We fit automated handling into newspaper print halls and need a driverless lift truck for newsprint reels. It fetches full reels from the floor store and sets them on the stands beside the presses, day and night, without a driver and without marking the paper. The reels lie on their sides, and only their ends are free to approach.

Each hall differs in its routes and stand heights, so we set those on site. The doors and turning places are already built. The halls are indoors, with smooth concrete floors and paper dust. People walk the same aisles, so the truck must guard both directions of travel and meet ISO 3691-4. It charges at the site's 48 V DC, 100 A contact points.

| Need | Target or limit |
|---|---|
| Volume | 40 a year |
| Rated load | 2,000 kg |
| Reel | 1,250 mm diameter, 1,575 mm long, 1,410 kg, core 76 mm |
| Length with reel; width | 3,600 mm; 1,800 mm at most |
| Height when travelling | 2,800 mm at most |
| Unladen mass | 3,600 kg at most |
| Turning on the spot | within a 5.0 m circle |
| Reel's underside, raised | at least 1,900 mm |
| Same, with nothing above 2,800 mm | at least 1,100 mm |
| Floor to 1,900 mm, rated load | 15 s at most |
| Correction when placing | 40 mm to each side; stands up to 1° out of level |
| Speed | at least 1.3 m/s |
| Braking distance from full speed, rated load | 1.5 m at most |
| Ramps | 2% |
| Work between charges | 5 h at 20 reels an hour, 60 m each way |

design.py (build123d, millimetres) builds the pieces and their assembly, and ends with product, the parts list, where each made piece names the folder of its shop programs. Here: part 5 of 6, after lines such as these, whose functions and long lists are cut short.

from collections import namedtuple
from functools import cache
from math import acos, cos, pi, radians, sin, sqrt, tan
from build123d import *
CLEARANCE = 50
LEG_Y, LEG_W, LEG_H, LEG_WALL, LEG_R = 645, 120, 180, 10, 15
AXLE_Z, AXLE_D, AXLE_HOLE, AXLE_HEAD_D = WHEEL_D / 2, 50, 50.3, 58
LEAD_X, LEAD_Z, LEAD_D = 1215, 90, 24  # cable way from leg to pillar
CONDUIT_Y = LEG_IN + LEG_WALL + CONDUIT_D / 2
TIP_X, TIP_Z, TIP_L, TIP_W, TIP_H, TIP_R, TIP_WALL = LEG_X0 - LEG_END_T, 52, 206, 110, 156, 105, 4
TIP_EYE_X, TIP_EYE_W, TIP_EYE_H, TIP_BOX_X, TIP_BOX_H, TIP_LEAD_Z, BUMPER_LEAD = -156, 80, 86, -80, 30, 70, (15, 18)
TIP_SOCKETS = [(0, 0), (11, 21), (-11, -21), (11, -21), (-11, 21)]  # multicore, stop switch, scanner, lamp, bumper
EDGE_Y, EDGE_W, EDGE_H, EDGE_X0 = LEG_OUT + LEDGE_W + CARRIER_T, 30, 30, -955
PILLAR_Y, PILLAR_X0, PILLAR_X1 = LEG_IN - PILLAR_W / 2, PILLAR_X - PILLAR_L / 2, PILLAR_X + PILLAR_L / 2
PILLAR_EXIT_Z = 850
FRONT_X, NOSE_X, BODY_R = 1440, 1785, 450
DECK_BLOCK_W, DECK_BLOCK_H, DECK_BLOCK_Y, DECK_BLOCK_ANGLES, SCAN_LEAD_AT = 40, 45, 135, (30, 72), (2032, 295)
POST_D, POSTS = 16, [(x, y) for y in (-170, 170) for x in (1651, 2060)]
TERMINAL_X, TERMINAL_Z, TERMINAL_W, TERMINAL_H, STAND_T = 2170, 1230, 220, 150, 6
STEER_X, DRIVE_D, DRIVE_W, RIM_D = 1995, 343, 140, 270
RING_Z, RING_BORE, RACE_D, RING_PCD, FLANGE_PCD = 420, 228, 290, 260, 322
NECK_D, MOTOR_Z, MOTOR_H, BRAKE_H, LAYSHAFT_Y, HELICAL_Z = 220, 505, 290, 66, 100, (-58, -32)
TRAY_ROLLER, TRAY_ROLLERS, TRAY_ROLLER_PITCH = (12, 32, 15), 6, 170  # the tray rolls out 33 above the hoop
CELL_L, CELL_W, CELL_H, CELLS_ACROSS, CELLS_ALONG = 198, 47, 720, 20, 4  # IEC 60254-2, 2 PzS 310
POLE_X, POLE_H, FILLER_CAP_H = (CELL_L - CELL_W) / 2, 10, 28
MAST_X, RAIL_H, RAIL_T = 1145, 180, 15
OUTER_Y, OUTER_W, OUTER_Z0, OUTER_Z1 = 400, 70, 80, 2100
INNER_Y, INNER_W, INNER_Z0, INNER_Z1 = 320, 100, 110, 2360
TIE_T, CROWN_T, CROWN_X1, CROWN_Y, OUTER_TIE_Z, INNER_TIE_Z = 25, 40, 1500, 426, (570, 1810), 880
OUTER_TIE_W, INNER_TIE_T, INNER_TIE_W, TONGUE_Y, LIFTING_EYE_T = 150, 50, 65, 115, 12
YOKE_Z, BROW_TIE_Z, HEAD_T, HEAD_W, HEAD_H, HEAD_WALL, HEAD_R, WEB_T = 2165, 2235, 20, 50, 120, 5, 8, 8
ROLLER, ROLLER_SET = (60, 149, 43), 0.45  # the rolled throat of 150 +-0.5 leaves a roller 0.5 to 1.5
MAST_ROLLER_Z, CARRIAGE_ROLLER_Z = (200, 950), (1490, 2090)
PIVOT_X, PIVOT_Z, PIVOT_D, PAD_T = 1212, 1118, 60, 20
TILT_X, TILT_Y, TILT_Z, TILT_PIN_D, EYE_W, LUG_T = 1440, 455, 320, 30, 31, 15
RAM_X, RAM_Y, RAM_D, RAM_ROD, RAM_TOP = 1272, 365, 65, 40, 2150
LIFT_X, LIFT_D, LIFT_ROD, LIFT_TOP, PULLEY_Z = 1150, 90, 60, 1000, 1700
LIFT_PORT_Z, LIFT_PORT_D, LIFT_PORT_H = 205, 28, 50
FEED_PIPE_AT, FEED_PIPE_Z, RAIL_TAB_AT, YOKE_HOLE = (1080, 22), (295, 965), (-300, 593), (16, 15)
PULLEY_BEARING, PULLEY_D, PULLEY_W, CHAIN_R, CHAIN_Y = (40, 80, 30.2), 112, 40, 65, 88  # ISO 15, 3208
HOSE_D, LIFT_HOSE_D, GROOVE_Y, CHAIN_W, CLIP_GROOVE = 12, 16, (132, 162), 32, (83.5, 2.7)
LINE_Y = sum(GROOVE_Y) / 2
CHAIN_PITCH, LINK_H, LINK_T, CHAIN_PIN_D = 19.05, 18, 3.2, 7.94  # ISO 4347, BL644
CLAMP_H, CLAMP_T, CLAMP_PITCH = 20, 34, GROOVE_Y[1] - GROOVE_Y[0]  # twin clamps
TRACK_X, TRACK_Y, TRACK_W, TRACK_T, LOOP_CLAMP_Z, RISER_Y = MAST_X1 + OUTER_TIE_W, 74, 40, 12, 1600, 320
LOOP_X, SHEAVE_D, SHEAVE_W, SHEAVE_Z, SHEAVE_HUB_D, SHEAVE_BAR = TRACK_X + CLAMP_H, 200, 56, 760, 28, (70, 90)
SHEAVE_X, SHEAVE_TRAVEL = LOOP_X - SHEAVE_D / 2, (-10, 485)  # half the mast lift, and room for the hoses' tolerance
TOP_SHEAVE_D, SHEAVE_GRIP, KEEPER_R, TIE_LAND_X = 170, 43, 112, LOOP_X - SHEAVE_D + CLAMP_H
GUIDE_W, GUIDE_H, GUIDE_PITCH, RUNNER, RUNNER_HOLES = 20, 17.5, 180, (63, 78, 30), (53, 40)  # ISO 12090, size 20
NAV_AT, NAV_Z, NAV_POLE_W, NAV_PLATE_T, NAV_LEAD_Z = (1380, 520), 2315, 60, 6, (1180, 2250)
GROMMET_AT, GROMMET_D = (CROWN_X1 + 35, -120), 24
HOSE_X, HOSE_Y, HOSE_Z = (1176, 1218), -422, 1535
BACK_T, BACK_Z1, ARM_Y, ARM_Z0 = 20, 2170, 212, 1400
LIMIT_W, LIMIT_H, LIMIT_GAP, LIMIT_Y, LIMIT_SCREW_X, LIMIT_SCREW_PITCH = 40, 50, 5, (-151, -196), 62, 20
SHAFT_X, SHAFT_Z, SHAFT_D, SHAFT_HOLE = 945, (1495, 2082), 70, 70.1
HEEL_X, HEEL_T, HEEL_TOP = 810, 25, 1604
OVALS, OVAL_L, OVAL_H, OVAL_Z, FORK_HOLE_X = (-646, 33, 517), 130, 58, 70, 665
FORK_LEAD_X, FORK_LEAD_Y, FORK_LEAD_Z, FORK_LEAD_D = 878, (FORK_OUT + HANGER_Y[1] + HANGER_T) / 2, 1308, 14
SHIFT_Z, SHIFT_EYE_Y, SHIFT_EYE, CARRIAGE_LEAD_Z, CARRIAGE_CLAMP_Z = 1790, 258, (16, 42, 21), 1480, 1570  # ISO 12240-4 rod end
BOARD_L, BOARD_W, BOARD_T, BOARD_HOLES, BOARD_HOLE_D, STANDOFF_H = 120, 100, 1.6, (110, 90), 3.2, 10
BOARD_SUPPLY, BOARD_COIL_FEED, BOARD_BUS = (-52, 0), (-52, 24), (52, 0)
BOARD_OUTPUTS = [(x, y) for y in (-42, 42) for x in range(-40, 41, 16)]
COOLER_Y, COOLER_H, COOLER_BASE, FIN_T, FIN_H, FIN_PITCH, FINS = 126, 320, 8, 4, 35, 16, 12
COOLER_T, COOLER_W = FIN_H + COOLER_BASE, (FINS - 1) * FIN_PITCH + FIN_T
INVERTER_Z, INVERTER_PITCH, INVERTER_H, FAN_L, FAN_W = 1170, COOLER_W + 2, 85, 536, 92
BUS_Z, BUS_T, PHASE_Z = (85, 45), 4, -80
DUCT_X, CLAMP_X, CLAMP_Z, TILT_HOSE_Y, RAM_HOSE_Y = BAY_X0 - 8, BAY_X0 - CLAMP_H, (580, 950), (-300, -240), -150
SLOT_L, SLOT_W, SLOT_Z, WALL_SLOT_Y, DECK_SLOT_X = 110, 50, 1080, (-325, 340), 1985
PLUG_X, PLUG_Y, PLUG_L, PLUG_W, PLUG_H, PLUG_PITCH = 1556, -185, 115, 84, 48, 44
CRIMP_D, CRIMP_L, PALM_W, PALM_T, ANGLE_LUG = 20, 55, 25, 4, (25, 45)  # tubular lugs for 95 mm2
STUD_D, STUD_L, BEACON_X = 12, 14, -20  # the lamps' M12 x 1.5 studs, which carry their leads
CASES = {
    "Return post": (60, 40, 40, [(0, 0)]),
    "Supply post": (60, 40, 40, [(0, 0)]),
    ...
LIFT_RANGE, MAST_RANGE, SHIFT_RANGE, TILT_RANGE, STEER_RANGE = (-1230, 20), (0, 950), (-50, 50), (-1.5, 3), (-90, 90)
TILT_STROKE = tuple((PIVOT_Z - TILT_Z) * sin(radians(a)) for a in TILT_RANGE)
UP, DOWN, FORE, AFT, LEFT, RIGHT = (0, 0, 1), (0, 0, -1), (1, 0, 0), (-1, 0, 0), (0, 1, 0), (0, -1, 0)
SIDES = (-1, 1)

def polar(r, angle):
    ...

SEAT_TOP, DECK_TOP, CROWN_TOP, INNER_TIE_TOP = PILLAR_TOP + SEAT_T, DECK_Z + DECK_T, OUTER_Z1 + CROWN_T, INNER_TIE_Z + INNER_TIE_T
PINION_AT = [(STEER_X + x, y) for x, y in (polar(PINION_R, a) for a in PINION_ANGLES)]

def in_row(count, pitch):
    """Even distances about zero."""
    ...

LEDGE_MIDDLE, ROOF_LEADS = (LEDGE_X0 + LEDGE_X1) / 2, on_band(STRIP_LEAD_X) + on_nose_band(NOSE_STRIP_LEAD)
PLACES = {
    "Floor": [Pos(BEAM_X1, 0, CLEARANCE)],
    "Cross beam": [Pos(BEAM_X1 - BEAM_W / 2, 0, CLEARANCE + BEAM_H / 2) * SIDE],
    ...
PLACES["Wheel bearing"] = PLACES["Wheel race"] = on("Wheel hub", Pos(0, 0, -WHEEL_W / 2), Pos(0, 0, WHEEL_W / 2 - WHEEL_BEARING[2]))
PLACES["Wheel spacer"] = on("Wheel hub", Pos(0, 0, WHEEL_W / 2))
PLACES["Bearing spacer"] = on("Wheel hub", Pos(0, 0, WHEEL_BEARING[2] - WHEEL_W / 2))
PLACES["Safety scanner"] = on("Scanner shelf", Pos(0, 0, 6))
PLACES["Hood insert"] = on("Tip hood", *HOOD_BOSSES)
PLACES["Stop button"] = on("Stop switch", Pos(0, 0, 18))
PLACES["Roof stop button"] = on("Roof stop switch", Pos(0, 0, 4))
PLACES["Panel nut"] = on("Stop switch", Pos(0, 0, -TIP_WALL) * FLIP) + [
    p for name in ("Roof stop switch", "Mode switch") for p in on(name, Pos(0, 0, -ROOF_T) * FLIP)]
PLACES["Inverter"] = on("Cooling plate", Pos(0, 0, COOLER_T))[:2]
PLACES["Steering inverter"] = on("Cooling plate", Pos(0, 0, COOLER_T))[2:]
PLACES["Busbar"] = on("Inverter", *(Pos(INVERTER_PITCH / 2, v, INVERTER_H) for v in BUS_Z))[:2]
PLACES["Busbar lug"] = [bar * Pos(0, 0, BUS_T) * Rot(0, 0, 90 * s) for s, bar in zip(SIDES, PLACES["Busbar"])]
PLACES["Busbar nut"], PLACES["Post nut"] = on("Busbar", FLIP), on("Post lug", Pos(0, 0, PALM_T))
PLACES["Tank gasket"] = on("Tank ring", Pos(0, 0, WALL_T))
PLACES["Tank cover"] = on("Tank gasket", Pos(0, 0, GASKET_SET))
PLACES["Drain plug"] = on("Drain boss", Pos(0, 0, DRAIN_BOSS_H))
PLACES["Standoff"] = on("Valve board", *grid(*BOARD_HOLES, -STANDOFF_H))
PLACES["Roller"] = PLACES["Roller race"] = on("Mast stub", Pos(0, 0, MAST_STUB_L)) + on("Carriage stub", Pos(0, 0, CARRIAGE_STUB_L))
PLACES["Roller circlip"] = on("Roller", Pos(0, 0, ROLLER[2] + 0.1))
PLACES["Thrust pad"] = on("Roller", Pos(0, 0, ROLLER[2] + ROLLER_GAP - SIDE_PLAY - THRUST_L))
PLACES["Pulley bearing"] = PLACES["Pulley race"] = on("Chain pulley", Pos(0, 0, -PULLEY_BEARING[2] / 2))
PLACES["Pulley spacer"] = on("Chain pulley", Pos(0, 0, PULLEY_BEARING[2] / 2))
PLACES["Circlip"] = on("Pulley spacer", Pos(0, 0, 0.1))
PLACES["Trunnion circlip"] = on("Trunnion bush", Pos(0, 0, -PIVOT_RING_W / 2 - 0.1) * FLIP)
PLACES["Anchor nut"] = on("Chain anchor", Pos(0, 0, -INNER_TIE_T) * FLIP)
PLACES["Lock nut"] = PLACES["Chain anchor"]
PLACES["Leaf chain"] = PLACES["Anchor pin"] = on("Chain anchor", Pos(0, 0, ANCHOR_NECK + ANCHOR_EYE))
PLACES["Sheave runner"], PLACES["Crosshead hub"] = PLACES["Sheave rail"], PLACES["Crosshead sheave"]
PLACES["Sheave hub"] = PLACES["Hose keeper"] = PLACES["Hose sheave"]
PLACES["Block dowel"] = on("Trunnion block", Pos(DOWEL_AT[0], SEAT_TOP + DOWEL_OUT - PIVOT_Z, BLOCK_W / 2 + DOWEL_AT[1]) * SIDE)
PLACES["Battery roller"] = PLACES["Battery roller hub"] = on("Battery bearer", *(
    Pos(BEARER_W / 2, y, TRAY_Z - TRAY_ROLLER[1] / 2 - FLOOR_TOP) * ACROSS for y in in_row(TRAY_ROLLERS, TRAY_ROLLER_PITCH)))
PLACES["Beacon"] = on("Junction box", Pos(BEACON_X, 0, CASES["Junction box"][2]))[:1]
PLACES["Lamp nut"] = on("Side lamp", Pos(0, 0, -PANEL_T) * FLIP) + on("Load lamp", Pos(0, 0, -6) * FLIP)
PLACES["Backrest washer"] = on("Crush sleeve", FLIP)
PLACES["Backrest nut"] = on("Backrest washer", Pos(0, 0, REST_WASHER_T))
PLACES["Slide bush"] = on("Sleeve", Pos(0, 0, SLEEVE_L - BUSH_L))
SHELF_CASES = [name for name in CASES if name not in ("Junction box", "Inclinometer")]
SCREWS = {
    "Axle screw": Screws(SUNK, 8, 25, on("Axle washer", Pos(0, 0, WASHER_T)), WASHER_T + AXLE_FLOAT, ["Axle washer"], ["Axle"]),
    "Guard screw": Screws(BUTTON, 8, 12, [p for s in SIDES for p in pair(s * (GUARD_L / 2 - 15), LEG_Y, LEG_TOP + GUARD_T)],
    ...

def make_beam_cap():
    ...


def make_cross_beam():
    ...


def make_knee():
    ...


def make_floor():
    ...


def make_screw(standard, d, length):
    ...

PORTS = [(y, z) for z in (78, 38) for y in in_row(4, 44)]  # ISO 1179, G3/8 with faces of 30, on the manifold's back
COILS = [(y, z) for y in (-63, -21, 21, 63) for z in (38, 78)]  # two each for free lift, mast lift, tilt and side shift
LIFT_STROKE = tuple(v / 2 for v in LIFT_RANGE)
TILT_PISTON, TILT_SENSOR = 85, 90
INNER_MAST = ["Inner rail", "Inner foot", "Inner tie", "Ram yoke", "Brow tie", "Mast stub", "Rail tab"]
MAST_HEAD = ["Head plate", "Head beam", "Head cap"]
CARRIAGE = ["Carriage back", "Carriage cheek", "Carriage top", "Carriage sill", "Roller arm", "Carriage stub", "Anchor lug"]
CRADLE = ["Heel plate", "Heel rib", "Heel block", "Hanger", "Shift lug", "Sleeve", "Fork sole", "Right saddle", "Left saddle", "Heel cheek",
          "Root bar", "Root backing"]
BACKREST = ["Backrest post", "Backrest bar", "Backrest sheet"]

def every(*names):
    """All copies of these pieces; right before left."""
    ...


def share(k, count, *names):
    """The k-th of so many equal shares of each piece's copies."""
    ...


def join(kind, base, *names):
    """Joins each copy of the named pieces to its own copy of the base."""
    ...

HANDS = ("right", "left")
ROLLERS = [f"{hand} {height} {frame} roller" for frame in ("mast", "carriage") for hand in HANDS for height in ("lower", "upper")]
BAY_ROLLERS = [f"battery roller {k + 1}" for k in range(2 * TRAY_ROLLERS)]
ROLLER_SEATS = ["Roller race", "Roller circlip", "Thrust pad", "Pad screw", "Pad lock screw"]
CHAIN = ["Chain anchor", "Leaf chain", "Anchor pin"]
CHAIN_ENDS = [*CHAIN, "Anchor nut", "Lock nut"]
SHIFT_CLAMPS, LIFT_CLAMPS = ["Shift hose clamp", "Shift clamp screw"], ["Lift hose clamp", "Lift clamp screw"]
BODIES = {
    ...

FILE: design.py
    **{f"{hand} hose tensioner": share(k, 2, "Sheave runner", "Runner screw", "Sheave bar", "Sheave hub", "Sheave screw", "Hose keeper",
                                       "Hose keeper screw") for k, hand in enumerate(HANDS)},
    "inner mast": every(*INNER_MAST, *MAST_HEAD, "Head screw", "Ram rod", "Ram head screw", "Lift barrel", "Lift foot screw", "Height encoder",
                        "Height screw", "Limit switch", "Limit screw")
    + share(0, 2, *ROLLER_SEATS, *CHAIN_ENDS) + share(1, 3, *SHIFT_CLAMPS) + share(2, 3, *LIFT_CLAMPS),
    "crosshead": every("Lift rod", "Pulley axle", "Pulley race", "Pulley spacer", "Crosshead hub", "Pulley screw"),
    "carriage": every(*CARRIAGE, "Guide shaft", "Shaft cover", "Cover screw", "Shift barrel", "Shift foot screw", "Lead clamp", "Lead clamp screw")
    + share(1, 2, *ROLLER_SEATS, *CHAIN_ENDS) + share(2, 3, *SHIFT_CLAMPS),
    "cradle": every(*CRADLE, *BACKREST, "Slide bush", "Shift rod", "Shift rod screw", "Backrest screw", "Backrest nut", "Fork photocell",
                    "Fork cell screw", "Fork gland", "Lead bush", "Load photocell", "Load cell screw", "Load lamp", "Crush sleeve", "Backrest washer", "Reel")
    + share(1, 2, "Junction box", "Junction screw") + ["Lamp nut-3"],
    **{f"{hand} hose sheave": share(k, 2, "Hose sheave") for k, hand in enumerate(HANDS)},
    **{f"{hand} crosshead sheave": share(k, 2, "Crosshead sheave") for k, hand in enumerate(HANDS)},
    **{name: [copy] for name, copy in zip(BAY_ROLLERS, every("Battery roller"))},
    **{f"{hand} load wheel": share(k, 2, "Wheel hub", "Load tyre", "Wheel bearing") for k, hand in enumerate(HANDS)},
    **{f"{hand} pulley": share(k, 2, "Chain pulley", "Pulley bearing", "Circlip") for k, hand in enumerate(HANDS)},
    **{f"{hand} tilt barrel": share(k, 2, "Tilt barrel") for k, hand in enumerate(HANDS)},
    **{f"{hand} tilt rod": share(k, 2, "Tilt rod") for k, hand in enumerate(HANDS)},
    **{name: [copy] for name, copy in zip(ROLLERS, every("Roller"))},
}

# Steel is MAG welded, the aluminium backrest TIG; the nose ribs are solvent bonded; rating plate, door rests and LED strips
# sit on their adhesive backs.
JOINS = [
    *join("weld", "Floor", "Cross beam", "Knee", "Bay wall", "Bulkhead"),
    *join("weld", "Cross beam", "Beam cap", "Knee", "Pillar", "Tilt lug"),
    *join("weld", "Pillar", "Leg", "Pillar seat", "Gusset"),
    *join("weld", "Leg", "Leg nose plate", "Leg tail plate", "Gusset", "Ledge", "Hoop block", "Conduit"),
    *join("weld", "Bay wall", "Knee", "Shelf"),
    *join("weld", "Mast wall", "Shelf", "Pillar seat"),
    *join("weld", "Bulkhead", "Shelf", "Tub", "Deck ledge"),
    *[[slide, wall, "weld"] for k, wall in enumerate(every("Bay wall", "Bulkhead")) for slide in share(k, 2, "Battery slide")],
    *join("weld", "Tub", "Right skirt", "Left skirt", "Skirt corner", "Scanner shelf"),
    *join("weld", "Skirt corner", "Hoop lug"),
    *[[lug, "Bulkhead-1" if k < 2 else "Tub-1", "weld"] for k, lug in enumerate(every("Deck block"))],
    *join("weld", "Tank wall", "Pump deck", "Tank shell", "Tank floor"),
    *join("weld", "Tank shell", "Pump deck", "Tank floor", "Tank ring"),
    *join("weld", "Tank floor", "Drain boss"),
    ["Laser pole-1", "Pillar seat-2", "weld"], ["Laser plate-1", "Laser pole-1", "weld"],
    *[[post, "Shelf-1" if x < NOSE_X else "Pump deck-1", "weld"] for post, (x, _) in zip(every("Roof post"), POSTS)],
    *join("weld", "Wheel guard", "Guard cheek"),
    *join("weld", "Tip shoe", "Shoe cheek"),
    *join("weld", "Outer rail", "Mast foot", "Crown", "Trunnion pad", "Tilt stub"),
    *[[tie, rail, "weld"] for tie in every("Outer tie") for rail in every("Outer rail")],
    ["Crown web-1", "Outer tie-2", "weld"], ["Hose bracket-1", "Outer rail-1", "weld"], ["Rail tab-1", "Inner rail-1", "weld"],
    *join("weld", "Crown", "Crown web", "Lifting eye"),
    *join("weld", "Trunnion pad", "Trunnion"),
    *join("weld", "Inner rail", "Inner foot", "Inner tie", "Ram yoke", "Brow tie", "Mast stub"),
    *join("weld", "Head beam", "Head plate", "Head cap"),
    *join("weld", "Carriage back", "Carriage cheek", "Carriage top", "Carriage sill", "Roller arm", "Anchor lug"),
    *join("weld", "Carriage cheek", "Carriage top", "Carriage sill"),
    *join("weld", "Roller arm", "Carriage stub"),
    *join("weld", "Heel plate", "Heel rib", "Heel block", "Hanger", "Fork sole", "Right saddle", "Left saddle", "Heel cheek",
          "Root bar", "Root backing"),
    *join("weld", "Heel rib", "Hanger"),
    ["Heel block-1", "Hanger-2", "weld"], ["Heel block-2", "Hanger-4", "weld"], ["Shift lug-1", "Hanger-3", "weld"],
    *[[sleeve, hanger, "weld"] for k in (0, 1) for sleeve in share(k, 2, "Sleeve") for hanger in share(k, 2, "Hanger")],
    *[[saddle, other, "weld"] for k, saddle in enumerate(every("Right saddle", "Left saddle"))
      for other in share(k, 2, "Fork sole", "Heel cheek", "Root bar", "Root backing")],
    *join("weld", "Fork sole", "Root backing"),
    *join("weld", "Backrest post", "Backrest bar", "Backrest sheet"),
    *join("press", "Wheel hub", "Wheel bearing"),
    *join("press", "Chain pulley", "Pulley bearing"),
    *join("snap", "Chain pulley", "Circlip"),  # closed with pliers to go in
    *join("press", "Trunnion block", "Trunnion bush"),
    *join("snap", "Trunnion block", "Trunnion circlip"),
    *join("press", "Drive deck", "Steering stop"),
    *join("press", "Pillar seat", "Block dowel"),
    *join("press", "Sleeve", "Slide bush"),
    *join("press", "Root backing", "Lead bush"),
    *[[copy, pin, kind] for name, kind in (("Roller race", "press"), ("Roller circlip", "snap"))
      for copy, pin in zip(every(name), every("Mast stub", "Carriage stub"))],
    *join("snap", "Control rail", "Safety controller"),
    *join("press", "Tip hood", "Hood insert"),  # melted in
    ["Tip lamp-1", "Tip hood-1", "glue"], ["Lit tip lamp-1", "Tip hood-2", "glue"],
    *join("glue", "Edge carrier", "Safety edge"),
    *join("glue", "Roof", "Right light strip", "Left light strip", "Nose light strip"),
    *join("glue", "Mast wall", "Rating plate"),
    *join("glue", "Nose cover", "Nose rib"),
    *join("glue", "Side panel", "Door rest"),
    ["Reel-1", "Right saddle-1", "rests"], ["Reel-1", "Left saddle-1", "rests"],
]


def joint(name, kind, parent, at, axis, travel=None, moves=None):
    return {"name": name, "type": kind, "on": parent, "moves": moves or name, "at": list(at), "axis": axis, **({"range": travel} if travel else {})}


JOINTS = [
    joint("steering", "hinge", "chassis", (STEER_X, 0, RING_Z + 24), UP, STEER_RANGE, "drive unit"),
    joint("traction", "hinge", "drive unit", (STEER_X, 0, DRIVE_D / 2), LEFT, None, "drive wheel"),
    joint("tilt", "hinge", "chassis", (PIVOT_X, 0, PIVOT_Z), LEFT, TILT_RANGE, "outer mast"),
    joint("mast lift", "slide", "outer mast", (MAST_X, 0, MAST_ROLLER_Z[1]), UP, MAST_RANGE, "inner mast"),
    joint("free lift", "slide", "inner mast", (MAST_X, 0, CARRIAGE_ROLLER_Z[0]), UP, LIFT_RANGE, "carriage"),
    joint("side shift", "slide", "carriage", (SHAFT_X, 0, SHAFT_Z[0]), LEFT, SHIFT_RANGE, "cradle"),
    joint("crosshead", "slide", "inner mast", (LIFT_X, 0, LIFT_TOP), UP, LIFT_STROKE),
    joint("layshaft", "hinge", "drive unit", (STEER_X, LAYSHAFT_Y, RING_Z - 70), UP),
    joint("traction rotor", "hinge", "drive unit", (STEER_X, 0, MOTOR_Z), UP),
    joint("encoder pinion", "hinge", "chassis", (*PINION_AT[0], DECK_TOP), UP),
    joint("steering pinion", "hinge", "chassis", (*PINION_AT[1], DECK_TOP), UP),
    *[j for s, hand in zip(SIDES, HANDS) for j in (
        joint(f"{hand} load wheel", "hinge", "chassis", (0, s * LEG_Y, AXLE_Z), LEFT),
        joint(f"{hand} pulley", "hinge", "crosshead", (LIFT_X, s * CHAIN_Y, PULLEY_Z), LEFT),
        joint(f"{hand} crosshead sheave", "hinge", "crosshead", (LIFT_X, s * LINE_Y, PULLEY_Z), LEFT),
        joint(f"{hand} hose tensioner", "slide", "outer mast", (TRACK_X - GUIDE_H / 2, s * TRACK_Y, SHEAVE_Z), UP, SHEAVE_TRAVEL),
        joint(f"{hand} hose sheave", "hinge", f"{hand} hose tensioner", (SHEAVE_X, s * LINE_Y, SHEAVE_Z), LEFT),
        joint(f"{hand} tilt barrel", "hinge", "chassis", (TILT_X, s * TILT_Y, TILT_Z), LEFT, (-2, 2)),
        joint(f"{hand} tilt rod", "slide", f"{hand} tilt barrel", (TILT_X - TILT_PISTON, s * TILT_Y, TILT_Z), AFT, TILT_STROKE))],
    *[joint(name, "hinge", "inner mast" if "mast" in name else "carriage", (place * Pos(0, 0, ROLLER[2] / 2)).position, LEFT)
      for name, place in zip(ROLLERS, PLACES["Roller"])],
    *[joint(name, "hinge", "chassis", (place * Pos(0, 0, TRAY_ROLLER[2] / 2)).position, FORE)
      for name, place in zip(BAY_ROLLERS, PLACES["Battery roller"])],
]


# ---------------------------------------------------------------- cables, hoses and chains, mostly

def run(d, finish, *stops, bend=3.5):
    """A line through corners, each rounded at so many diameters; a body's name holds for the corners after it."""
    body, corners = "chassis", []
    for stop in stops:
        if isinstance(stop, str):
            body = stop
        else:
            corners.append((body, Vector(stop)))
    legs = [b - a for (_, a), (_, b) in zip(corners, corners[1:])]
    through = [(*corners[0], legs[0])]
    for k, (body, corner) in enumerate(corners[1:-1]):
        a, b = legs[k], legs[k + 1]
        back = min(d * max(bend * tan(radians(a.get_angle(b) / 2)), 2), a.length * (0.49 if k else 0.95),
                   b.length * (0.49 if k < len(legs) - 2 else 0.95))
        through += [(body, corner - a.normalized() * back, a), (body, corner + b.normalized() * back, b)]
    through.append((*corners[-1], legs[-1]))
    return {"d": d, "finish": finish, "through": [[body, list(p), list(way.normalized())] for body, p, way in through]}


def spot(name, point, copy=0):
    return tuple((PLACES[name][copy] * Pos(*point)).position)


def lug(name, k, copy=0):
    return spot(name, (*CASES[name][3][k], CASES[name][2] + 8), copy)


def level(point, z):
    return *point[:2], z


def hop(d, finish, a, b, z):
    """From one upright terminal to another, over a height."""
    return run(d, finish, a, level(a, z), level(b, z), b)


def wrapped(before, body, centre, r, sense, after):
    """One line from two runs and the half turn between them, over (+1) or under (-1) a wheel."""
    x, y, z = centre
    arc = [[body, [x + r * c, y, z + sense * r * s], [-s, 0, sense * c]] for c, s in (polar(1, a) for a in range(0, 181, 30))]
    return {**before, "through": before["through"] + arc + after["through"]}


def lead(d, *stops):
    return run(d, DARK, *stops)


def hose(d, *stops):
    return run(d, DARK, *stops, bend=6.5)


def pipe(d, finish, *stops):
    """Steel pipe to EN 10305-4 takes the turns that are too tight for a hose."""
    return run(d, finish, *stops, bend=2.5)


def over_pulley(before, y, after, r=TOP_SHEAVE_D / 2):
    return wrapped(before, "crosshead", (LIFT_X, y, PULLEY_Z), r, 1, after)


def mast_loop(line, d, y, top, before, after):
    """Down through a clamp of the outer mast, under a hose sheave, and up through a clamp of the inner mast."""
    return wrapped(line(d, *before, (LOOP_X, y, top), (LOOP_X, y, LOOP_CLAMP_Z - CLAMP_H)), f"{HANDS[y > 0]} hose tensioner",
                   (SHEAVE_X, y, SHEAVE_Z), SHEAVE_D / 2, -1, line(d, "inner mast", (RISE_X, y, INNER_TIE_Z), *after))


def down_to(end, z):
    return level(end, z), end


def up_from(start, z):
    return start, level(start, z)


def through_deck(row, y, top, foot):
    """Down through the pump deck's slot, in one of its three rows."""
    return [(DECK_SLOT_X + 12 * row, COOLER_Y + y, z) for z in (top, foot)]


RED, DARK, ORANGE, SIGNAL = "red rubber", "black rubber", "orange rubber", "dark grey rubber"
LOOP_TOP, OVERHEAD, STUD_X, MAIN_D, MAIN_Z = 1720, 1400, NOSE_X + COOLER_T + INVERTER_H, 18, 960
RISE_X = LOOP_X - SHEAVE_D
INVERTERS = [("Inverter", 0), ("Inverter", 1), ("Steering inverter", 0)]  # pump, traction, steering

def power_cables():
    minus, fused, switched, key_on = lug("Return post", 0), lug("Fuse block", 0), lug("Contactor", 0, 2), lug("Key relay", 1)
    cables = [hop(MAIN_D, RED, lug("Supply post", 0), lug("Main fuse", 0), 1120), hop(MAIN_D, RED, lug("Main fuse", 1), fused, 1120),
              hop(MAIN_D, RED, fused, lug("Contactor", 0), 1170), hop(MAIN_D, RED, lug("Contactor", 1), lug("Contactor", 1, 2), 1170),
              hop(10, RED, switched, lug("Steering fuse", 0), 1140), hop(10, RED, lug("Contactor", 1, 1), lug("Fuse block", 1), 1160),
              hop(4, RED, lug("Fuse block", 2), lug("Key relay", 0), 1190), hop(4, RED, key_on, lug("Converter", 0), 1180),
              hop(4, DARK, minus, lug("Converter", 1), 1200), hop(3, DARK, minus, lug("Key relay", 2), 1230),
              hop(3, RED, lug("Fuse block", 3), lug("Precharge relay", 0), 1130),
              hop(3, RED, lug("Precharge relay", 1), lug("Precharge resistor", 0), 1080), hop(3, RED, lug("Precharge resistor", 1), switched, 1185)]
    for y, end in ((-6, lug("Fuse block", 3)), (6, lug("Key relay", 2))):  # to the key switch and back
        cables.append(run(3, RED, *up_from(end, 1395), *down_to((2120, y, TERMINAL_Z), 1395), spot("Terminal", (y, 0, 0))))
    for name, k in INVERTERS:  # key leads
        logic = spot(name, (-18, -26, INVERTER_H), k)
        cables.append(run(4, RED, *up_from(key_on, 1420), *down_to((STUD_X + 40, *logic[1:]), 1420), logic))
    poles = [spot("Battery cell", (s * POLE_X, 0, CELL_H + POLE_H), copy) for s, copy in zip(SIDES, (CELLS_ACROSS - 1, -1))]
    for k, (s, finish, pole) in enumerate(zip(SIDES, (DARK, RED), poles)):
        x, back, turn = PLUG_X + s * PLUG_PITCH / 2, 1705 - 12 * s, PLUG_Y - PLUG_L - 68 + 10 * s
        crimp = spot("Post lug", (0, CRIMP_L, CRIMP_D / 2), k)
        cables += [run(MAIN_D, finish, *up_from(pole, MAIN_Z), (back, 200, MAIN_Z), (back, turn, MAIN_Z), (x, turn, MAIN_Z), (x, PLUG_Y - PLUG_L, MAIN_Z)),
                   run(MAIN_D, finish, (x, PLUG_Y + PLUG_L, MAIN_Z), (x, -30, MAIN_Z), (crimp[0], 25, MAIN_Z), crimp)]
    for k, (finish, main, branch, x) in enumerate(((RED, switched, lug("Steering fuse", 1), 2030), (DARK, minus, minus, 2055))):
        crimp, stud = spot("Busbar lug", (0, *ANGLE_LUG), k), spot("Steering inverter", (0, BUS_Z[k], INVERTER_H))
        cables += [run(MAIN_D, finish, *up_from(main, 1375), *down_to((x, *crimp[1:]), 1375), crimp),
                   run(6, finish, *up_from(branch, 1350), (1640, 230, 1350), *down_to((x - 85, *stud[1:]), 1350), stud)]
    for s, finish, end in zip(SIDES, (RED, DARK), (lug("Contactor", 0, 1), minus)):
        shoe, clamp = spot("Charging collector", (-50, -35 * s, 19)), (CLAMP_X, s * CLAMP_PITCH / 2, 400)
        cables.append(run(10, finish, shoe, *up_from((CLAMP_X, *shoe[1:]), 150), *up_from(clamp, 1190), *down_to(end, 1190)))
    for k in (-1, 0, 1):
        pump, traction = (spot("Inverter", (35 * k, PHASE_Z, INVERTER_H), copy) for copy in (0, 1))
        steering, slack = spot("Steering inverter", (35 * k, PHASE_Z, INVERTER_H)), 935 - 14 * k
        cables += [
            run(10, ORANGE, pump, *up_from((2010, *pump[1:]), 1425), *down_to(spot("Pump motor", (-35 * k, 45, 268)), 1425)),
            run(10, ORANGE, traction, *through_deck(-1, 35 * k, traction[2], slack), (2110, 190, slack),
                "drive unit", *down_to(spot("Traction stator", (115, 28 * k, MOTOR_H + 5)), slack)),
            run(4, ORANGE, steering, (DECK_SLOT_X, *steering[1:]), *through_deck(0, 32 + 5 * k, steering[2] - 10 * k, 880),
                *down_to(spot("Steering motor", (0, 5 * k, 305)), 850))]
    return cables


def control_cables():
    supply, bus, *outputs = (spot("Valve board", (*p, BOARD_T + 10)) for p in (BOARD_SUPPLY, BOARD_BUS, *BOARD_OUTPUTS))
    safe = iter(spot("Safety controller", (x, y, 130)) for x in in_row(3, 32) for y in in_row(8, 10))
    pump, traction, steering = (spot(name, (0, -19, INVERTER_H), k) for name, k in INVERTERS)
    low_volts, computer, past_post = lug("Converter", 2), [lug("Vehicle computer", k) for k in range(4)], (1660, 120)
    screen, angle = spot("Terminal", (0, 0, 0)), spot("Steering encoder", (0, 45, 70))
    brake, speed = spot("Brake", (50, 0, BRAKE_H)), spot("Traction encoder", (0, 0, 46))
    fan, servo = spot("Fan", (FAN_W, FAN_L / 2 - 8, -10)), spot("Steering motor", (-6, 0, 305))

    def from_safety(y, foot):
        return *up_from(next(safe), OVERHEAD), *through_deck(1, y, OVERHEAD, foot)

    def round_drive(y, *stops):
        """On the left, under the pump deck, and then down."""
        return (2075, y, 965), level(stops[0], 965), *stops

    cables = [
        run(6, SIGNAL, *up_from(low_volts, 1150), (*past_post, 1150), *down_to(supply, 1150)),
        hop(6, SIGNAL, low_volts, next(safe), 1170), hop(6, SIGNAL, low_volts, computer[2], 1225),
        *(hop(3, RED, spot("Valve board", (BOARD_COIL_FEED[0], BOARD_COIL_FEED[1] + y, BOARD_T + 10)), next(safe), 1160) for y in (0, 3.8)),
        *(run(5, SIGNAL, *up_from(next(safe), 1210), (*past_post, 1210), *down_to(lug("Contactor", 2, k), 1210)) for k in range(3)),
        run(4, SIGNAL, *up_from(next(safe), 1220), (1700, -250, 1220), *down_to(lug("Precharge relay", 2), 1220)),
        hop(5, SIGNAL, computer[1], bus, 1210), hop(5, SIGNAL, computer[3], next(safe), 1215),
        run(6, SIGNAL, steering, *up_from((STUD_X + 75, *steering[1:]), 1365), *down_to(computer[3], 1365)),
        *(run(6, SIGNAL, a, (STUD_X + 25, *a[1:]), (STUD_X + 25, *b[1:]), b) for a, b in ((steering, traction), (traction, pump))),
        run(6, SIGNAL, screen, *up_from((2110, 0, TERMINAL_Z), 1390), *down_to(computer[3], 1390)),
        run(5, SIGNAL, traction, (STUD_X + 40, *traction[1:]), *through_deck(0, -40, traction[2], 960), "drive unit", *down_to(speed, 960)),
        run(5, SIGNAL, *from_safety(-30, 965), "drive unit", *down_to(speed, 965)),
        run(5, SIGNAL, *from_safety(-20, 900), (2075, 60, 900), "drive unit", *down_to(brake, 900)),
        run(6, SIGNAL, *from_safety(20, 965), *round_drive(200, spot("Steering encoder", (0, 80, 70)), angle)),
        run(5, SIGNAL, steering, (DECK_SLOT_X, *steering[1:]), *through_deck(0, 20, steering[2], 890), *down_to(servo, 860)),
        run(4, SIGNAL, *up_from(outputs[8], 1360), *through_deck(1, 30, 1360, 965), (1930, *fan[1:]), fan),
    ]
    for name, k in INVERTERS:
        enable = spot(name, (18, -26, INVERTER_H), k)
        cables.append(run(4, SIGNAL, enable, *up_from((STUD_X + 40, *enable[1:]), 1410), *down_to(next(safe), 1410)))
    for k, (y, z) in enumerate(COILS):
        coil, x = spot("Pump unit", (120, y, z)), 2042 - 6 * (k % 2)
        cables.append(run(4, SIGNAL, coil, *up_from((x, *coil[1:]), 1390), (*past_post, 1390), *down_to(outputs[k], 1390)))
    for k, s in enumerate(SIDES):
        lamps, y, z = outputs[9 + k], s * LEG_Y, TIP_Z + TIP_LEAD_Z
        stop, beside_wheel = spot("Stop switch", (0, 0, -45), k), s * CONDUIT_Y
        up_pillar = [*up_from((LEAD_X, s * PILLAR_Y, LEAD_Z), PILLAR_EXIT_Z), (1375, s * PILLAR_Y, PILLAR_EXIT_Z),
                     (DUCT_X, s * OUTER_Y, PILLAR_EXIT_Z), *up_from((DUCT_X, s * 100, PILLAR_EXIT_Z), 1240), (*past_post, 1240)]
        tip_lamp, scanner = spot("Tip hood", (TIP_R / 2 - TIP_L, 0, TIP_H - TIP_R + polar(TIP_R, 30)[0]), k), spot("Safety scanner", (-53, 0, 98), k)
        side_lamp, stroke = spot("Side lamp", (0, 0, -STUD_L), k), spot("Tilt barrel", (42, 0, TILT_SENSOR), k)
        trunk, *sockets = (spot("Tip box", (*p, TIP_BOX_H), k) for p in TIP_SOCKETS)
        eye, scan_hole = spot("Tip scanner", (TIP_EYE_W / 2, -10, 70), k), (SCAN_LEAD_AT[0], s * SCAN_LEAD_AT[1], 545)
        round_eye = [spot("Tip hood", (x, v, BUMPER_LEAD[1]), k) for x, v in ((-TIP_L, BUMPER_LEAD[0]), (-197, BUMPER_LEAD[0]), (-182, 44), (-108, 44))]
        cables += [
            run(7, DARK, *up_from(trunk, z), (-600, y, z), (-300, beside_wheel, LEAD_Z), (300, beside_wheel, LEAD_Z), (600, y, LEAD_Z),
                (LEAD_X, y, LEAD_Z), *up_pillar[:-1], *down_to(lug("Terminal strip", k), 1240)),
            hop(6, SIGNAL, lug("Terminal strip", k + 2), next(safe), 1195),
            run(4, SIGNAL, *up_from(lug("Terminal strip", k + 2), 1180), (1610, 120, 1180), *down_to(lamps, 1180)),
            run(3, DARK, *up_from((LEAD_X, s * (EDGE_Y + 13), CLEARANCE + EDGE_H), LEAD_Z), *up_pillar, *down_to(next(safe), 1240)),
            hop(4, DARK, stop, sockets[0], stop[2] - 25), run(4, DARK, eye, *down_to(sockets[1], eye[2])),
            run(3, DARK, tip_lamp, (tip_lamp[0] + 14, y, stop[2] + 6), *down_to(sockets[2], stop[2])),
            run(3, DARK, *round_eye, level(round_eye[-1], z - 15), *down_to(sockets[3], z - 15)),
            run(6, SIGNAL, *from_safety(-10 * s, 965), *(down_to(scan_hole, 965) if k else round_drive(150, (2170, 20, 545), scan_hole)),
                level(scan_hole, 400), *down_to(scanner, 330)),
            run(5, DARK, f"{HANDS[k]} tilt barrel", *up_from(stroke, 540), "chassis", (DUCT_X, s * OUTER_Y, 540),
                *up_from((DUCT_X, s * 90, 540), 1255), *down_to(computer[1], 1255)),
            run(4, SIGNAL, side_lamp, *up_from((side_lamp[0], s * 420, side_lamp[2]), 1265), *down_to(lamps, 1265)),
            *(run(4, SIGNAL, foot.position, (foot * Pos(0, 0, -20)).position, *down_to(lamps, 1436)) for foot in ROOF_LEADS[k::2]),
        ]
        buttons = next(safe)
        cables += [run(5, SIGNAL, spot(name, (0, 0, -45), k), spot(name, (0, 0, -110), k), *down_to(buttons, 1310))
                   for name in ("Roof stop switch", "Mode switch")]

    def through_wall(y, x):
        return *up_from(computer[0], 1245), *down_to((1485, y, SLOT_Z), 1245), (x, y, SLOT_Z)

    # Mast top and laser pole
    box, branch, laser = lug("Junction box", 1), lug("Junction box", 0), spot("Navigation laser", (0, -65, 55))
    beside_pole = (NAV_AT[0], laser[1] - 25, NAV_LEAD_Z[1])
    cables += [
        run(8, DARK, *through_wall(360, LOOP_X), (LOOP_X, 360, 1250), "outer mast", (LOOP_X, 360, 1700), *up_from((*GROMMET_AT, 1950), 2222),
            *down_to(box, 2222)),
        hop(4, SIGNAL, outputs[11], computer[0], 1250),
        run(6, DARK, *through_wall(372, NAV_AT[0]), (NAV_AT[0], 372, NAV_LEAD_Z[0]), *((*NAV_AT, z) for z in NAV_LEAD_Z),
            *up_from(beside_pole, laser[2]), laser),
        run(5, DARK, "outer mast", *up_from(lug("Inclinometer", 0), 2215), *down_to(branch, 2215)),
    ]
    # Inner mast, carriage and cradle; the two cables share a bore of each clamp
    y, hub, front = GROOVE_Y[1], lug("Junction box", 0, 1), LIFT_X - TOP_SHEAVE_D / 2

    def to_inner_mast(d, aside, top, *after):
        riser = RISER_Y - CLAMP_PITCH / 2 - aside
        return mast_loop(lead, d, y + aside, top, [*through_wall(riser, LOOP_X), "outer mast", *up_from((LOOP_X, riser, 1400), top)],
                         [(RISE_X, y + aside, over_tie), *after])

    low_limit, high_limit = spot("Limit switch", (LIMIT_W, 0, 8)), spot("Limit switch", (LIMIT_W - 6, 0, LIMIT_H), 1)
    mast_wire, lift_wire, over_tie = spot("Height encoder", (-33, -30, 30)), spot("Height encoder", (0, 30, 56), 1), INNER_TIE_TOP + 20
    cables += [
        over_pulley(to_inner_mast(10, -3, LOOP_TOP - 40), y,
                    run(10, DARK, "carriage", *down_to((front, y, CARRIAGE_LEAD_Z), CARRIAGE_CLAMP_Z), (995, y, CARRIAGE_LEAD_Z),
                        (995, y, hub[2]), "cradle", (960, *hub[1:]), hub)),
        to_inner_mast(6, 5, LOOP_TOP - 60, (high_limit[0], y + 5, over_tie), *down_to(high_limit, over_tie)),
        run(5, DARK, "inner mast", low_limit, (LIFT_X, *low_limit[1:]), *up_from((1256, -198, low_limit[2]), 230),
            *up_from((1312, -215, 260), over_tie), *down_to(high_limit, 1100)),
        run(5, DARK, "inner mast", spot("Limit switch", (LIMIT_W / 2, -LIMIT_W / 2, 25), 1), (1224, -130, YOKE_Z - 25),
            (1224, -130, INNER_Z1 - 30), spot("Height encoder", (33, 15, 30), 1)),
        run(5, DARK, "inner mast", spot("Height encoder", (22, -36, 30)), (1270, -INNER_Y - 30, 2270), (1270, -165, 2270),
            (1220, -165, INNER_Z1 - 30), spot("Height encoder", (33, 0, 30), 1)),
        run(5, DARK, "carriage", spot("Shift barrel", (0, 0, -95)), (SHAFT_X, -160, SHIFT_Z), (SHAFT_X, -160, 1600),
            "cradle", (850, -40, 1480), (850, -40, 1425)),
        run(1, "steel", "inner mast", mast_wire, "outer mast", level(mast_wire, CROWN_TOP)),
        run(1, "steel", "inner mast", lift_wire, "carriage", level(lift_wire, BACK_Z1)),
    ]
    eye, lamp, outlet = spot("Load photocell", (0, 0, 25)), spot("Load lamp", (0, 0, -STUD_L)), lug("Junction box", 1, 1)
    cables += [run(5, DARK, "cradle", eye, (895, 0, eye[2]), (895, 0, 1560), (850, 0, 1480), (850, 0, 1425)),
               run(4, DARK, "cradle", lamp, level(lamp, 2250), (lamp[0], -60, 2150), (lamp[0], -60, 1640), (850, -20, 1600), (850, -20, 1425))]
    for k, s in enumerate(SIDES):
        cell = spot("Fork photocell", (23, 0, 24), k)
        cables.append(run(6, DARK, "cradle", cell, (FORK_HOLE_X, *cell[1:]), *((x, s * FORK_LEAD_Y, FORK_LEAD_Z) for x in (HEEL_X - 50, FORK_LEAD_X)),
                          *((FORK_LEAD_X, s * v, FORK_LEAD_Z) for v in (FORK_LEAD_Y - 35, 120)), *down_to((925, *outlet[1:]), FORK_LEAD_Z), outlet))
    return cables


def hoses_and_chains():
    ports = [spot("Pump unit", (-85, y, z)) for y, z in PORTS]
    rear, front = LIFT_X + CHAIN_R, LIFT_X - TOP_SHEAVE_D / 2

    def into_duct(port, x, y, z):
        return port, (1680, *port[1:]), (x, y, port[2]), (x, y, z)

    first, last, end = (spot("Battery cell", (0, 0, CELL_H + FILLER_CAP_H + 4), k) for k in (0, CELLS_ACROSS - 1, -1))
    lines = [run(8, "clear", last, (first[0], first[1] - 15, first[2]), (end[0], first[1] - 15, first[2]), end)]  # watering line
    for k, (port, x, y) in enumerate(zip(ports, HOSE_X, GROOVE_Y)):
        inlet, top, union = spot("Shift barrel", (0, -42, 78 - 156 * k)), LOOP_TOP + 10 - 20 * k, (front, -y, CARRIAGE_CLAMP_Z)
        lines += [
            hose(HOSE_D, port, (1370, *port[1:]), (1300 + 22 * k, HOSE_Y - 16, 1190), "outer mast", (x, HOSE_Y - 10, 1375), (x, HOSE_Y, HOSE_Z - 74)),
            over_pulley(mast_loop(hose, HOSE_D, -y, top, ["outer mast", *up_from((x, HOSE_Y, HOSE_Z + 80), top - 30), (LOOP_X, HOSE_Y, top)],
                                  [(RISE_X, -y, INNER_TIE_TOP)]), -y, hose(HOSE_D, "carriage", *down_to(union, CARRIAGE_CLAMP_Z + CLAMP_H))),
            pipe(10, "zinc steel", "carriage", *up_from(union, CARRIAGE_LEAD_Z), *up_from((995, -y, CARRIAGE_LEAD_Z), 1930), *down_to(inlet, 1930))]
    lift, rams = ports[2:4]
    riser, y, (low, high) = RISER_Y + CLAMP_PITCH / 2, GROOVE_Y[0], FEED_PIPE_Z
    union = (RISE_X, y, INNER_TIE_Z + INNER_TIE_T / 2)
    lines += [
        mast_loop(hose, LIFT_HOSE_D, y, LOOP_TOP, [*into_duct(lift, CLAMP_X, -195, 865), (1438, -195, 665), (1438, riser, 665),
                                                   "outer mast", *up_from((LOOP_X, riser, 950), LOOP_TOP)], [union]),
        pipe(12, "blackened steel", "inner mast", *up_from(union, high), *down_to((*FEED_PIPE_AT, low), high), (LIFT_X - 15, 62, low), (rear, 62, low),
             *down_to((rear, 0, LIFT_PORT_Z + LIFT_PORT_H), low))]
    for k, s in enumerate(SIDES):
        lines.append(hose(14, *into_duct(rams, CLAMP_X, RAM_HOSE_Y + s * CLAMP_PITCH / 2, 420), "outer mast", (1400, s * RAM_Y, 420),
                          (RAM_X + RAM_D / 2, s * RAM_Y, 420)))  # both rams hang on one tee
        for port, aside, along, z in zip(ports[4 + 2 * k:], in_row(2, CLAMP_PITCH), (58, 170), (450, 480)):
            lines.append(hose(10, *into_duct(port, CLAMP_X, TILT_HOSE_Y[k] + aside, z), *[(CLAMP_X - 15, 300, z)] * k,
                              f"{HANDS[k]} tilt barrel", *down_to(spot("Tilt barrel", (42, 0, along), k), z)))
        fixed, moving = (spot("Leaf chain", (0, 0, 2 * CHAIN_PITCH), copy) for copy in (k, k + 2))
        lines.append(over_pulley(run(LINK_H, "blackened steel", "inner mast", *up_from(fixed, fixed[2] + CHAIN_PITCH)), s * CHAIN_Y,
                                 run(LINK_H, "blackened steel", "carriage", *down_to(moving, moving[2] + CHAIN_PITCH)), CHAIN_R))
    return lines


# ---------------------------------------------------------------- order of assembly

def put(what, way=None, travel=150):
    """One step: copies, or a piece's name for all of its copies."""
    step = {"put": [c for w in ([what] if isinstance(what, str) else what) for c in (every(w) if w in PLACES else [w])]}
    return {**step, "from": list(way), "travel": travel} if way else step


def along(what, *moves):
    return {**put(what), "path": moves}


def group(name, *steps):
    return {"group": name, "steps": list(steps)}


def own_way(copy, sense=1):
    """The Z of a copy's place."""
    name, _, number = copy.rpartition("-")
    return tuple(round(sense * v, 6) + 0 for v in Plane((PLACES.get(name) or SCREWS[name].seats)[int(number) - 1]).z_dir)


def axial(some, travel=150, sense=1):
    """Steps that bring copies in along their own Z."""
    ways = {}
    for copy in some:
        ways.setdefault(own_way(copy, sense), []).append(copy)
    return [put(same, way, travel) for way, same in ways.items()]


def fasten(name, k=0, count=1, approach=()):
    """Drives a share of these screws; in a closed room they come by an approach of further moves."""
    return reached(axial(share(k, count, name), SCREWS[name].length + 2), *approach)


def reached(steps, *moves):
    return [along(step["put"], [v * step["travel"] for v in step["from"]], *moves) for step in steps] if moves else steps


def from_sides(name, travel=150):
    return [put(share(k, 2, name), way, travel) for k, way in enumerate((RIGHT, LEFT))]


def chassis_steps():
    return [
        put("Floor"), put("Cross beam", AFT), *from_sides("Beam cap"), put("Bay wall", UP), put("Knee", UP, 1000), put("Tilt lug", UP, 300),
        put("Pillar", AFT), *from_sides("Leg"), put("Conduit", AFT, 1000), put("Leg nose plate", AFT), put("Leg tail plate", FORE),
        put("Gusset", UP, 900), *from_sides("Ledge"), *from_sides("Hoop block"), put("Bulkhead", FORE), put("Battery slide", RIGHT, 1300),
        put("Shelf", UP, 400), put("Mast wall", UP, 400), put("Pillar seat", UP, 400), put("Laser pole", UP), put("Laser plate", UP),
        put("Tub", FORE), put("Scanner shelf", UP, 500), put("Right skirt", RIGHT), put("Left skirt", LEFT), *from_sides("Skirt corner"),
        put("Hoop lug", FORE, 400), put("Deck block", UP), put("Deck ledge", FORE),
        put(every("Roof post")[::2], UP), put(["Twin clamp", "Ram hose clamp"], AFT), *fasten("Clamp screw"), put("Pillar grommet", FORE, 60),
        *reached(axial(every("Slot grommet")[:2], 30), (0, 0, 600)), *axial(every("Grommet")[1:]), put("Rating plate", AFT),
        put("Block dowel", UP),
    ]


def leg_steps(k):
    out, inward, hand = (RIGHT, LEFT)[k], (LEFT, RIGHT)[k], HANDS[k]

    def mine(*names):
        return share(k, 2, *names)

    return [
        group(f"{hand} wheel", put(mine("Wheel hub", "Load tyre")), put(share(2 * k, 4, "Wheel bearing", "Wheel race"), inward),
              put(mine("Bearing spacer"), out), put(share(2 * k + 1, 4, "Wheel bearing", "Wheel race"), out)),
        along(mine("Wheel spacer"), [20 * v for v in inward], (0, 0, 150)),
        put(f"@{hand} wheel", DOWN, 300), put(mine("Axle"), inward, 220), put(mine("Axle washer"), out),
        *fasten("Axle screw", k, 2),
        group(f"{hand} guard", put(mine("Wheel guard")), put(mine("Guard cheek"), out)), put(f"@{hand} guard", UP),
        group(f"{hand} shoe", put(mine("Tip shoe")), put(mine("Shoe cheek"), AFT)), put(f"@{hand} shoe", AFT, 300), *fasten("Shoe screw", k, 2),
        group(f"{hand} tip", put(mine("Tip hood")), *axial(mine("Hood insert"), 20),
              put(mine("Tip bumper"), AFT), *fasten("Bumper screw", k, 2, [(220, 0, 0)]),
              put(mine("Tip scanner"), FORE, 220), *fasten("Tip scanner screw", k, 2), *fasten("Tip side screw", k, 2),
              put(mine("Tip box"), FORE), *fasten("Tip box screw", k, 2),
              put(mine("Stop switch", "Stop button"), UP), along(f"Panel nut-{k + 1}", (0, 0, -50), (100, 0, 0)),
              put(("Tip lamp", "Lit tip lamp")[k], UP)),
        put(f"@{hand} tip", AFT, 300), *fasten("Hood screw", k, 2),
    ]


def drive_steps():
    return [
        group("deck", put("Drive deck"), put("Steering stop", DOWN), put("Deck post", UP), *fasten("Deck post screw")),
        along("@deck", (0, 0, 80), (500, 0, 0)), *fasten("Drive deck screw"),
        group("drive", put(["Gearbox case", "Gearbox input", "Gearbox shaft", "Gearbox output"]), put(["Slewing ring", "Ring gear"], UP),
              *fasten("Gearbox screw"),
              put(["Drive rim", "Drive tyre"], RIGHT, 300), *fasten("Wheel screw")),
        put("@drive", DOWN, 520), *fasten("Ring screw"),
        *[step for k, unit in enumerate((["Steering encoder", "Encoder shaft"], ["Steering motor", "Steering shaft"])) for step in (
            group(unit[0].lower(), put(unit), put(share(k, 2, "Pinion"), DOWN), put(share(k, 2, "Pinion washer"), DOWN),
                  *fasten("Pinion screw", k, 2)),
            put("@" + unit[0].lower(), UP, 950))],
        *fasten("Steering screw", approach=[(0, 0, 850)]),
        group("motor", put(["Traction stator", "Traction rotor"]), put(["Brake", "Brake disc"], UP), *fasten("Brake screw"),
              put("Traction encoder", UP), *fasten("Encoder screw")),
        put("@motor", UP, 900), *fasten("Motor screw", approach=[(0, 0, 850)]),
        group("tank", put("Pump deck"), put("Tank wall", DOWN), put("Tank shell", DOWN, 400), put("Tank floor", DOWN),
              *axial(every("Tank ring", "Drain boss")), put(every("Roof post")[1::2], UP),
              *axial(every("Tank gasket", "Drain plug")), *axial(every("Tank cover")), *fasten("Tank screw"),
              put("Fan", DOWN), *fasten("Fan screw"), put("Slot grommet-3", UP),
              put("Oil filler", UP, 250), *fasten("Filler screw")),
        put("@tank", UP, 800), *fasten("Deck screw"),
    ]


def unit_steps(k, count, *names, travel=60):
    """A share of the bearings or rollers that these pieces make up, each along its own Z."""
    return [put(list(parts), own_way(parts[0]), travel) for parts in zip(*(share(k, count, name) for name in names))]


def roller_steps(half):
    """Each frame is welded and painted before its first bought part goes on."""
    return [*unit_steps(half, 2, "Roller", "Roller race"), *axial(share(half, 2, "Roller circlip")), *axial(share(half, 2, "Thrust pad")),
            *axial(share(half, 2, "Pad screw"), 110), *axial(share(half, 2, "Pad lock screw"), 110)]


def clamp_steps(k, clamp, screw):
    count = len(PLACES[clamp])
    return [*axial(share(k, count, clamp), 40), *fasten(screw, k, count)]


def mast_steps():
    pulleys = [step for k, way in enumerate((RIGHT, LEFT)) for step in (
        group(f"{HANDS[k]} sheave", put(share(k, 2, "Chain pulley")), put(share(k, 2, "Pulley bearing", "Pulley race"), way),
              put(share(k, 2, "Circlip"), way)),
        put(f"@{HANDS[k]} sheave", way))]
    trunnions = [step for k, way in enumerate((RIGHT, LEFT)) for step in (
        group(f"{HANDS[k]} trunnion", put(share(k, 2, "Trunnion pad")), put(share(k, 2, "Trunnion"), way)), put(f"@{HANDS[k]} trunnion", way))]
    blocks = [step for k, way in enumerate((RIGHT, LEFT)) for step in (
        group(f"{HANDS[k]} block", put(share(k, 2, "Trunnion block")), put(share(k, 2, "Trunnion bush", "Trunnion race"), (LEFT, RIGHT)[k]),
              put(share(k, 2, "Trunnion circlip"), (LEFT, RIGHT)[k])),
        *(put(what, way) for what in (["Trunnion shim-1", "@right block", "Trunnion shim-2"], ["@left block"])[k]),
        put(share(k, 2, "Trunnion washer"), way), put(share(k, 2, "Tilt barrel", "Tilt rod"), way))]
    anchors = [step for k in range(4) for step in (
        group(f"chain end {k + 1}", put(share(k, 4, *CHAIN)), put(share(k, 4, "Lock nut"), DOWN, 90)),
        along(f"@chain end {k + 1}", (0, 0, 75), (400, 0, 0)))]
    tensioners = [step for k, way in enumerate((RIGHT, LEFT)) for step in (
        put(share(k, 2, "Sheave rail", "Sheave runner"), AFT), *fasten("Sheave rail screw", k, 2),
        put(share(k, 2, "Sheave bar"), AFT), *fasten("Runner screw", k, 2, [(60, 0, 0)]),
        put(share(k, 2, "Hose sheave", "Sheave hub"), way), *fasten("Sheave screw", k, 2),
        put(share(k, 2, "Hose keeper"), DOWN), *fasten("Hose keeper screw", k, 2))]
    return [
        group("mast",
              put("Mast foot"), put("Outer rail", UP), put("Outer tie", FORE), put("Crown web", FORE), put("Crown", UP), put("Lifting eye", UP),
              *trunnions, *from_sides("Tilt stub"), put("Hose bracket", RIGHT),
              put("Hose coupling", UP, 100), put("Coupling nut", DOWN, 90),
              *[put(share(k, 2, "Ram barrel", "Ram rod"), UP, 2200) for k in (0, 1)], *fasten("Ram foot screw"),
              group("inner frame",
                    put("Inner foot"), *from_sides("Inner rail"), put("Inner tie", FORE, 250), put("Ram yoke", FORE), put("Brow tie", FORE),
                    put("Rail tab", AFT), *from_sides("Mast stub"), *roller_steps(0),
                    put("Limit switch-1", UP), *fasten("Limit screw", 0, 2, [(0, 0, 60), (300, 0, 0)]),
                    *clamp_steps(1, *SHIFT_CLAMPS), *clamp_steps(2, *LIFT_CLAMPS),
                    group("carriage frame",
                          put("Carriage back"), *from_sides("Carriage cheek"), put(["Carriage top", "Carriage sill"], AFT, 200),
                          put("Anchor lug", FORE), put("Roller arm", FORE), *from_sides("Carriage stub"), *roller_steps(1),
                          *clamp_steps(2, *SHIFT_CLAMPS), *clamp_steps(0, "Lead clamp", "Lead clamp screw"),
                          put(["Shift barrel", "Shift rod"], AFT, 250), *fasten("Shift foot screw")),
                    put("@carriage frame", UP, 1100),
                    group("lift cylinder", put(["Lift barrel", "Lift rod"]), put("Pulley axle", RIGHT, 200), *pulleys,
                          *from_sides("Pulley spacer"), *unit_steps(0, 1, "Crosshead sheave", "Crosshead hub"), *fasten("Pulley screw")),
                    put("@lift cylinder", UP, 2300), *fasten("Lift foot screw"), *anchors, put("Anchor nut", DOWN, 50),
                    put("Limit switch-2", DOWN), *fasten("Limit screw", 1, 2)),
              put("@inner frame", UP, 2200), *fasten("Ram head screw"),
              group("tensioner", put("Clamp bar"), put("Sheave track", FORE), *fasten("Clamp bar screw"), *tensioners,
                    *clamp_steps(0, *SHIFT_CLAMPS), *clamp_steps(0, *LIFT_CLAMPS), *clamp_steps(1, *LIFT_CLAMPS)),
              put("@tensioner", FORE, 400), *fasten("Track screw"),
              group("head", put("Head plate"), put("Head beam", DOWN), *from_sides("Head cap"), put("Height encoder-2", DOWN),
                    *fasten("Height screw", 1, 2)),
              put("@head", UP), *fasten("Head screw"), put("Height encoder-1", RIGHT), *fasten("Height screw", 0, 2),
              *blocks, *fasten("Trunnion screw"), *from_sides("Stub washer"), *fasten("Stub screw")),
        along("@mast", (0, 0, 20), (-500, 0, 0), (0, 0, 1500)), *fasten("Block screw"),
        *reached(axial(every("Tilt pin"), 80), (0, 0, 450), (0, -1100, 0)), *from_sides("Pin washer"), *fasten("Pin screw"),
        put("Laser tray", FORE), *fasten("Tray screw"), put("Grommet-1", UP), put("Navigation laser", UP), *fasten("Laser screw"),
        put("Junction box-1", UP), *fasten("Junction screw", 0, 2), put("Beacon", UP), put("Inclinometer", UP), *fasten("Sensor screw"),
    ]


def cradle_steps():
    return [
        group("forks",
              put("Heel plate"), put("Heel rib", FORE), put("Hanger", FORE), put("Heel block", FORE, 200), put("Shift lug", FORE),
              *from_sides("Sleeve", 200), put("Root backing", AFT), put("Lead bush", AFT),
              *[step for k, saddle in enumerate(("Right saddle", "Left saddle")) for step in (
                  group(f"{HANDS[k]} fork", put(saddle), put(share(k, 2, "Root bar"), FORE, 600), put(share(k, 2, "Fork sole"), DOWN)),
                  put(f"@{HANDS[k]} fork", AFT))],
              *from_sides("Heel cheek"), *axial(every("Slide bush"), 60), put("Fork gland", FORE, 200),
              put("Fork photocell", AFT), *fasten("Fork cell screw"), put("Junction box-2", FORE), *fasten("Junction screw", 1, 2),
              group("backrest", put("Backrest sheet"), *from_sides("Backrest post"), put("Backrest bar", UP), put("Load photocell", FORE),
                    *fasten("Load cell screw"), put("Load lamp", UP), put("Lamp nut-3", DOWN, 30), *from_sides("Crush sleeve")),
              put("@backrest", AFT), *fasten("Backrest screw"),
              *reached(axial(every("Backrest washer"), 20) + axial(every("Backrest nut"), 20), (300, 0, 0))),
        along("@forks", (0, 45, 0), (-300, 0, 0)), put("Guide shaft", RIGHT, 1100), *from_sides("Shaft cover"), *fasten("Cover screw"),
        *fasten("Shift rod screw", approach=[(-200, 0, 0)]),
    ]

def housing_steps():
    in_bay = [(0, 0, -300), (0, -1300, 0)]
    return [
        group("pump", put("Pump unit"), put("Pump motor", UP), *fasten("Flange screw", approach=[(0, 0, 300)])),
        put("@pump", UP, 900), *fasten("Pump screw", approach=[(0, 0, 600)]),
        *[step for k, inverter in enumerate(every("Inverter", "Steering inverter")) for step in (
            group(f"power stage {k + 1}", put(share(k, 3, "Cooling plate")), put(inverter, FORE), *fasten("Inverter screw", k, 3)),
            put(f"@power stage {k + 1}", UP, 500))],
        *fasten("Cooler screw"),
        *[step for k in (1, 0) for step in (
            group(f"busbar {k + 1}", put(share(k, 2, "Busbar")), put(share(k, 2, "Busbar lug"), FORE), *fasten("Lug screw", k, 2),
                  put(share(k, 2, "Busbar nut"), AFT)),
            put(f"@busbar {k + 1}", UP, 500))], *fasten("Busbar screw"),
        put("Terminal stand", UP), *fasten("Stand screw"), put("Terminal", FORE), *fasten("Terminal screw"),
        put("Control rail", UP, 500), *fasten("Rail screw"), put("Safety controller", UP, 500),
        put(SHELF_CASES, UP, 500), *fasten("Case screw", approach=[(0, 0, 600)]), put("Standoff", UP), put("Valve board", UP, 500),
        *fasten("Board screw", approach=[(0, 0, 600)]),
        put("Charging collector", DOWN), *fasten("Collector screw"),
        *[put(copy, tuple(Plane(place).x_dir)) for copy, place in zip(every("Safety scanner"), PLACES["Safety scanner"])], *fasten("Scanner screw"),
        put("Skirt", FORE, 500), *fasten("Skirt screw"),
        put("Battery socket", RIGHT, 1300), *fasten("Plug screw", approach=in_bay),
        *reached(axial(every("Post lug"), 30) + axial(every("Post nut"), 30) + axial(every("Post cover"), 60), *in_bay),
        *fasten("Post cover screw", approach=in_bay),
        *[step for k in (0, 1) for step in (
            group(f"roller bed {k + 1}", put(share(k, 2, "Battery bearer")), *unit_steps(k, 2, "Battery roller", "Battery roller hub"),
                  *fasten("Battery roller screw", k, 2)),
            put(f"@roller bed {k + 1}", RIGHT, 1300))], *fasten("Bearer screw"),
        put("Right hoop", RIGHT), put("Left hoop", LEFT), *fasten("Hoop screw"), put("Edge carrier", UP), *fasten("Carrier screw"),
        *from_sides("Safety edge"), *from_sides("Edge clip"), *fasten("Clip screw"),
        put(["Battery tray", "Battery cell", "Cell link"], RIGHT, 1300), *from_sides("Battery keeper", 60), *fasten("Keeper screw"),
        put("Battery plug", RIGHT, 300),
        *[step for k, out in enumerate((RIGHT, LEFT)) for step in (
            group(f"{HANDS[k]} panel", put(share(k, 2, "Side panel")), put(share(k, 2, "Side lamp"), out), *axial([f"Lamp nut-{k + 1}"], 30)),
            put(f"@{HANDS[k]} panel", out))], *fasten("Panel screw"),
        group("top", put("Roof"),
              *[put(share(k, 2, "Roof stop switch", "Roof stop button"), own_way(f"Mode switch-{k + 1}")) for k in (0, 1)],
              *axial(every("Mode switch")), *axial(every("Panel nut")[2:], 60), put(["Right light strip", "Left light strip", "Nose light strip"], UP)),
        put("@top", UP, 300), put("Roof washer", UP), *fasten("Roof screw"),
        group("nose", put("Nose cover"), *from_sides("Nose rib")), put("@nose", FORE), *fasten("Nose screw"),
        put("Right door", RIGHT), put("Left door", LEFT), *fasten("Door screw"), *from_sides("Door rest"),
    ]


# ---------------------------------------------------------------- assembly

SHAPES = {}


def copies(name, piece):
    SHAPES[name] = piece
    return [place * piece for place in PLACES[name]]


def screws(name):
    row = SCREWS[name]
    return [seat * make_screw(row.standard, row.d, row.length) for seat in row.seats]


if __name__ == "__main__":
    assembly = Compound(children=[
        *copies("Floor", make_floor()),  # Floor
        *copies("Cross beam", make_cross_beam()),  # Cross beam
        *copies("Beam cap", make_beam_cap()),  # Beam cap
        *copies("Knee", make_knee()),  # Knee
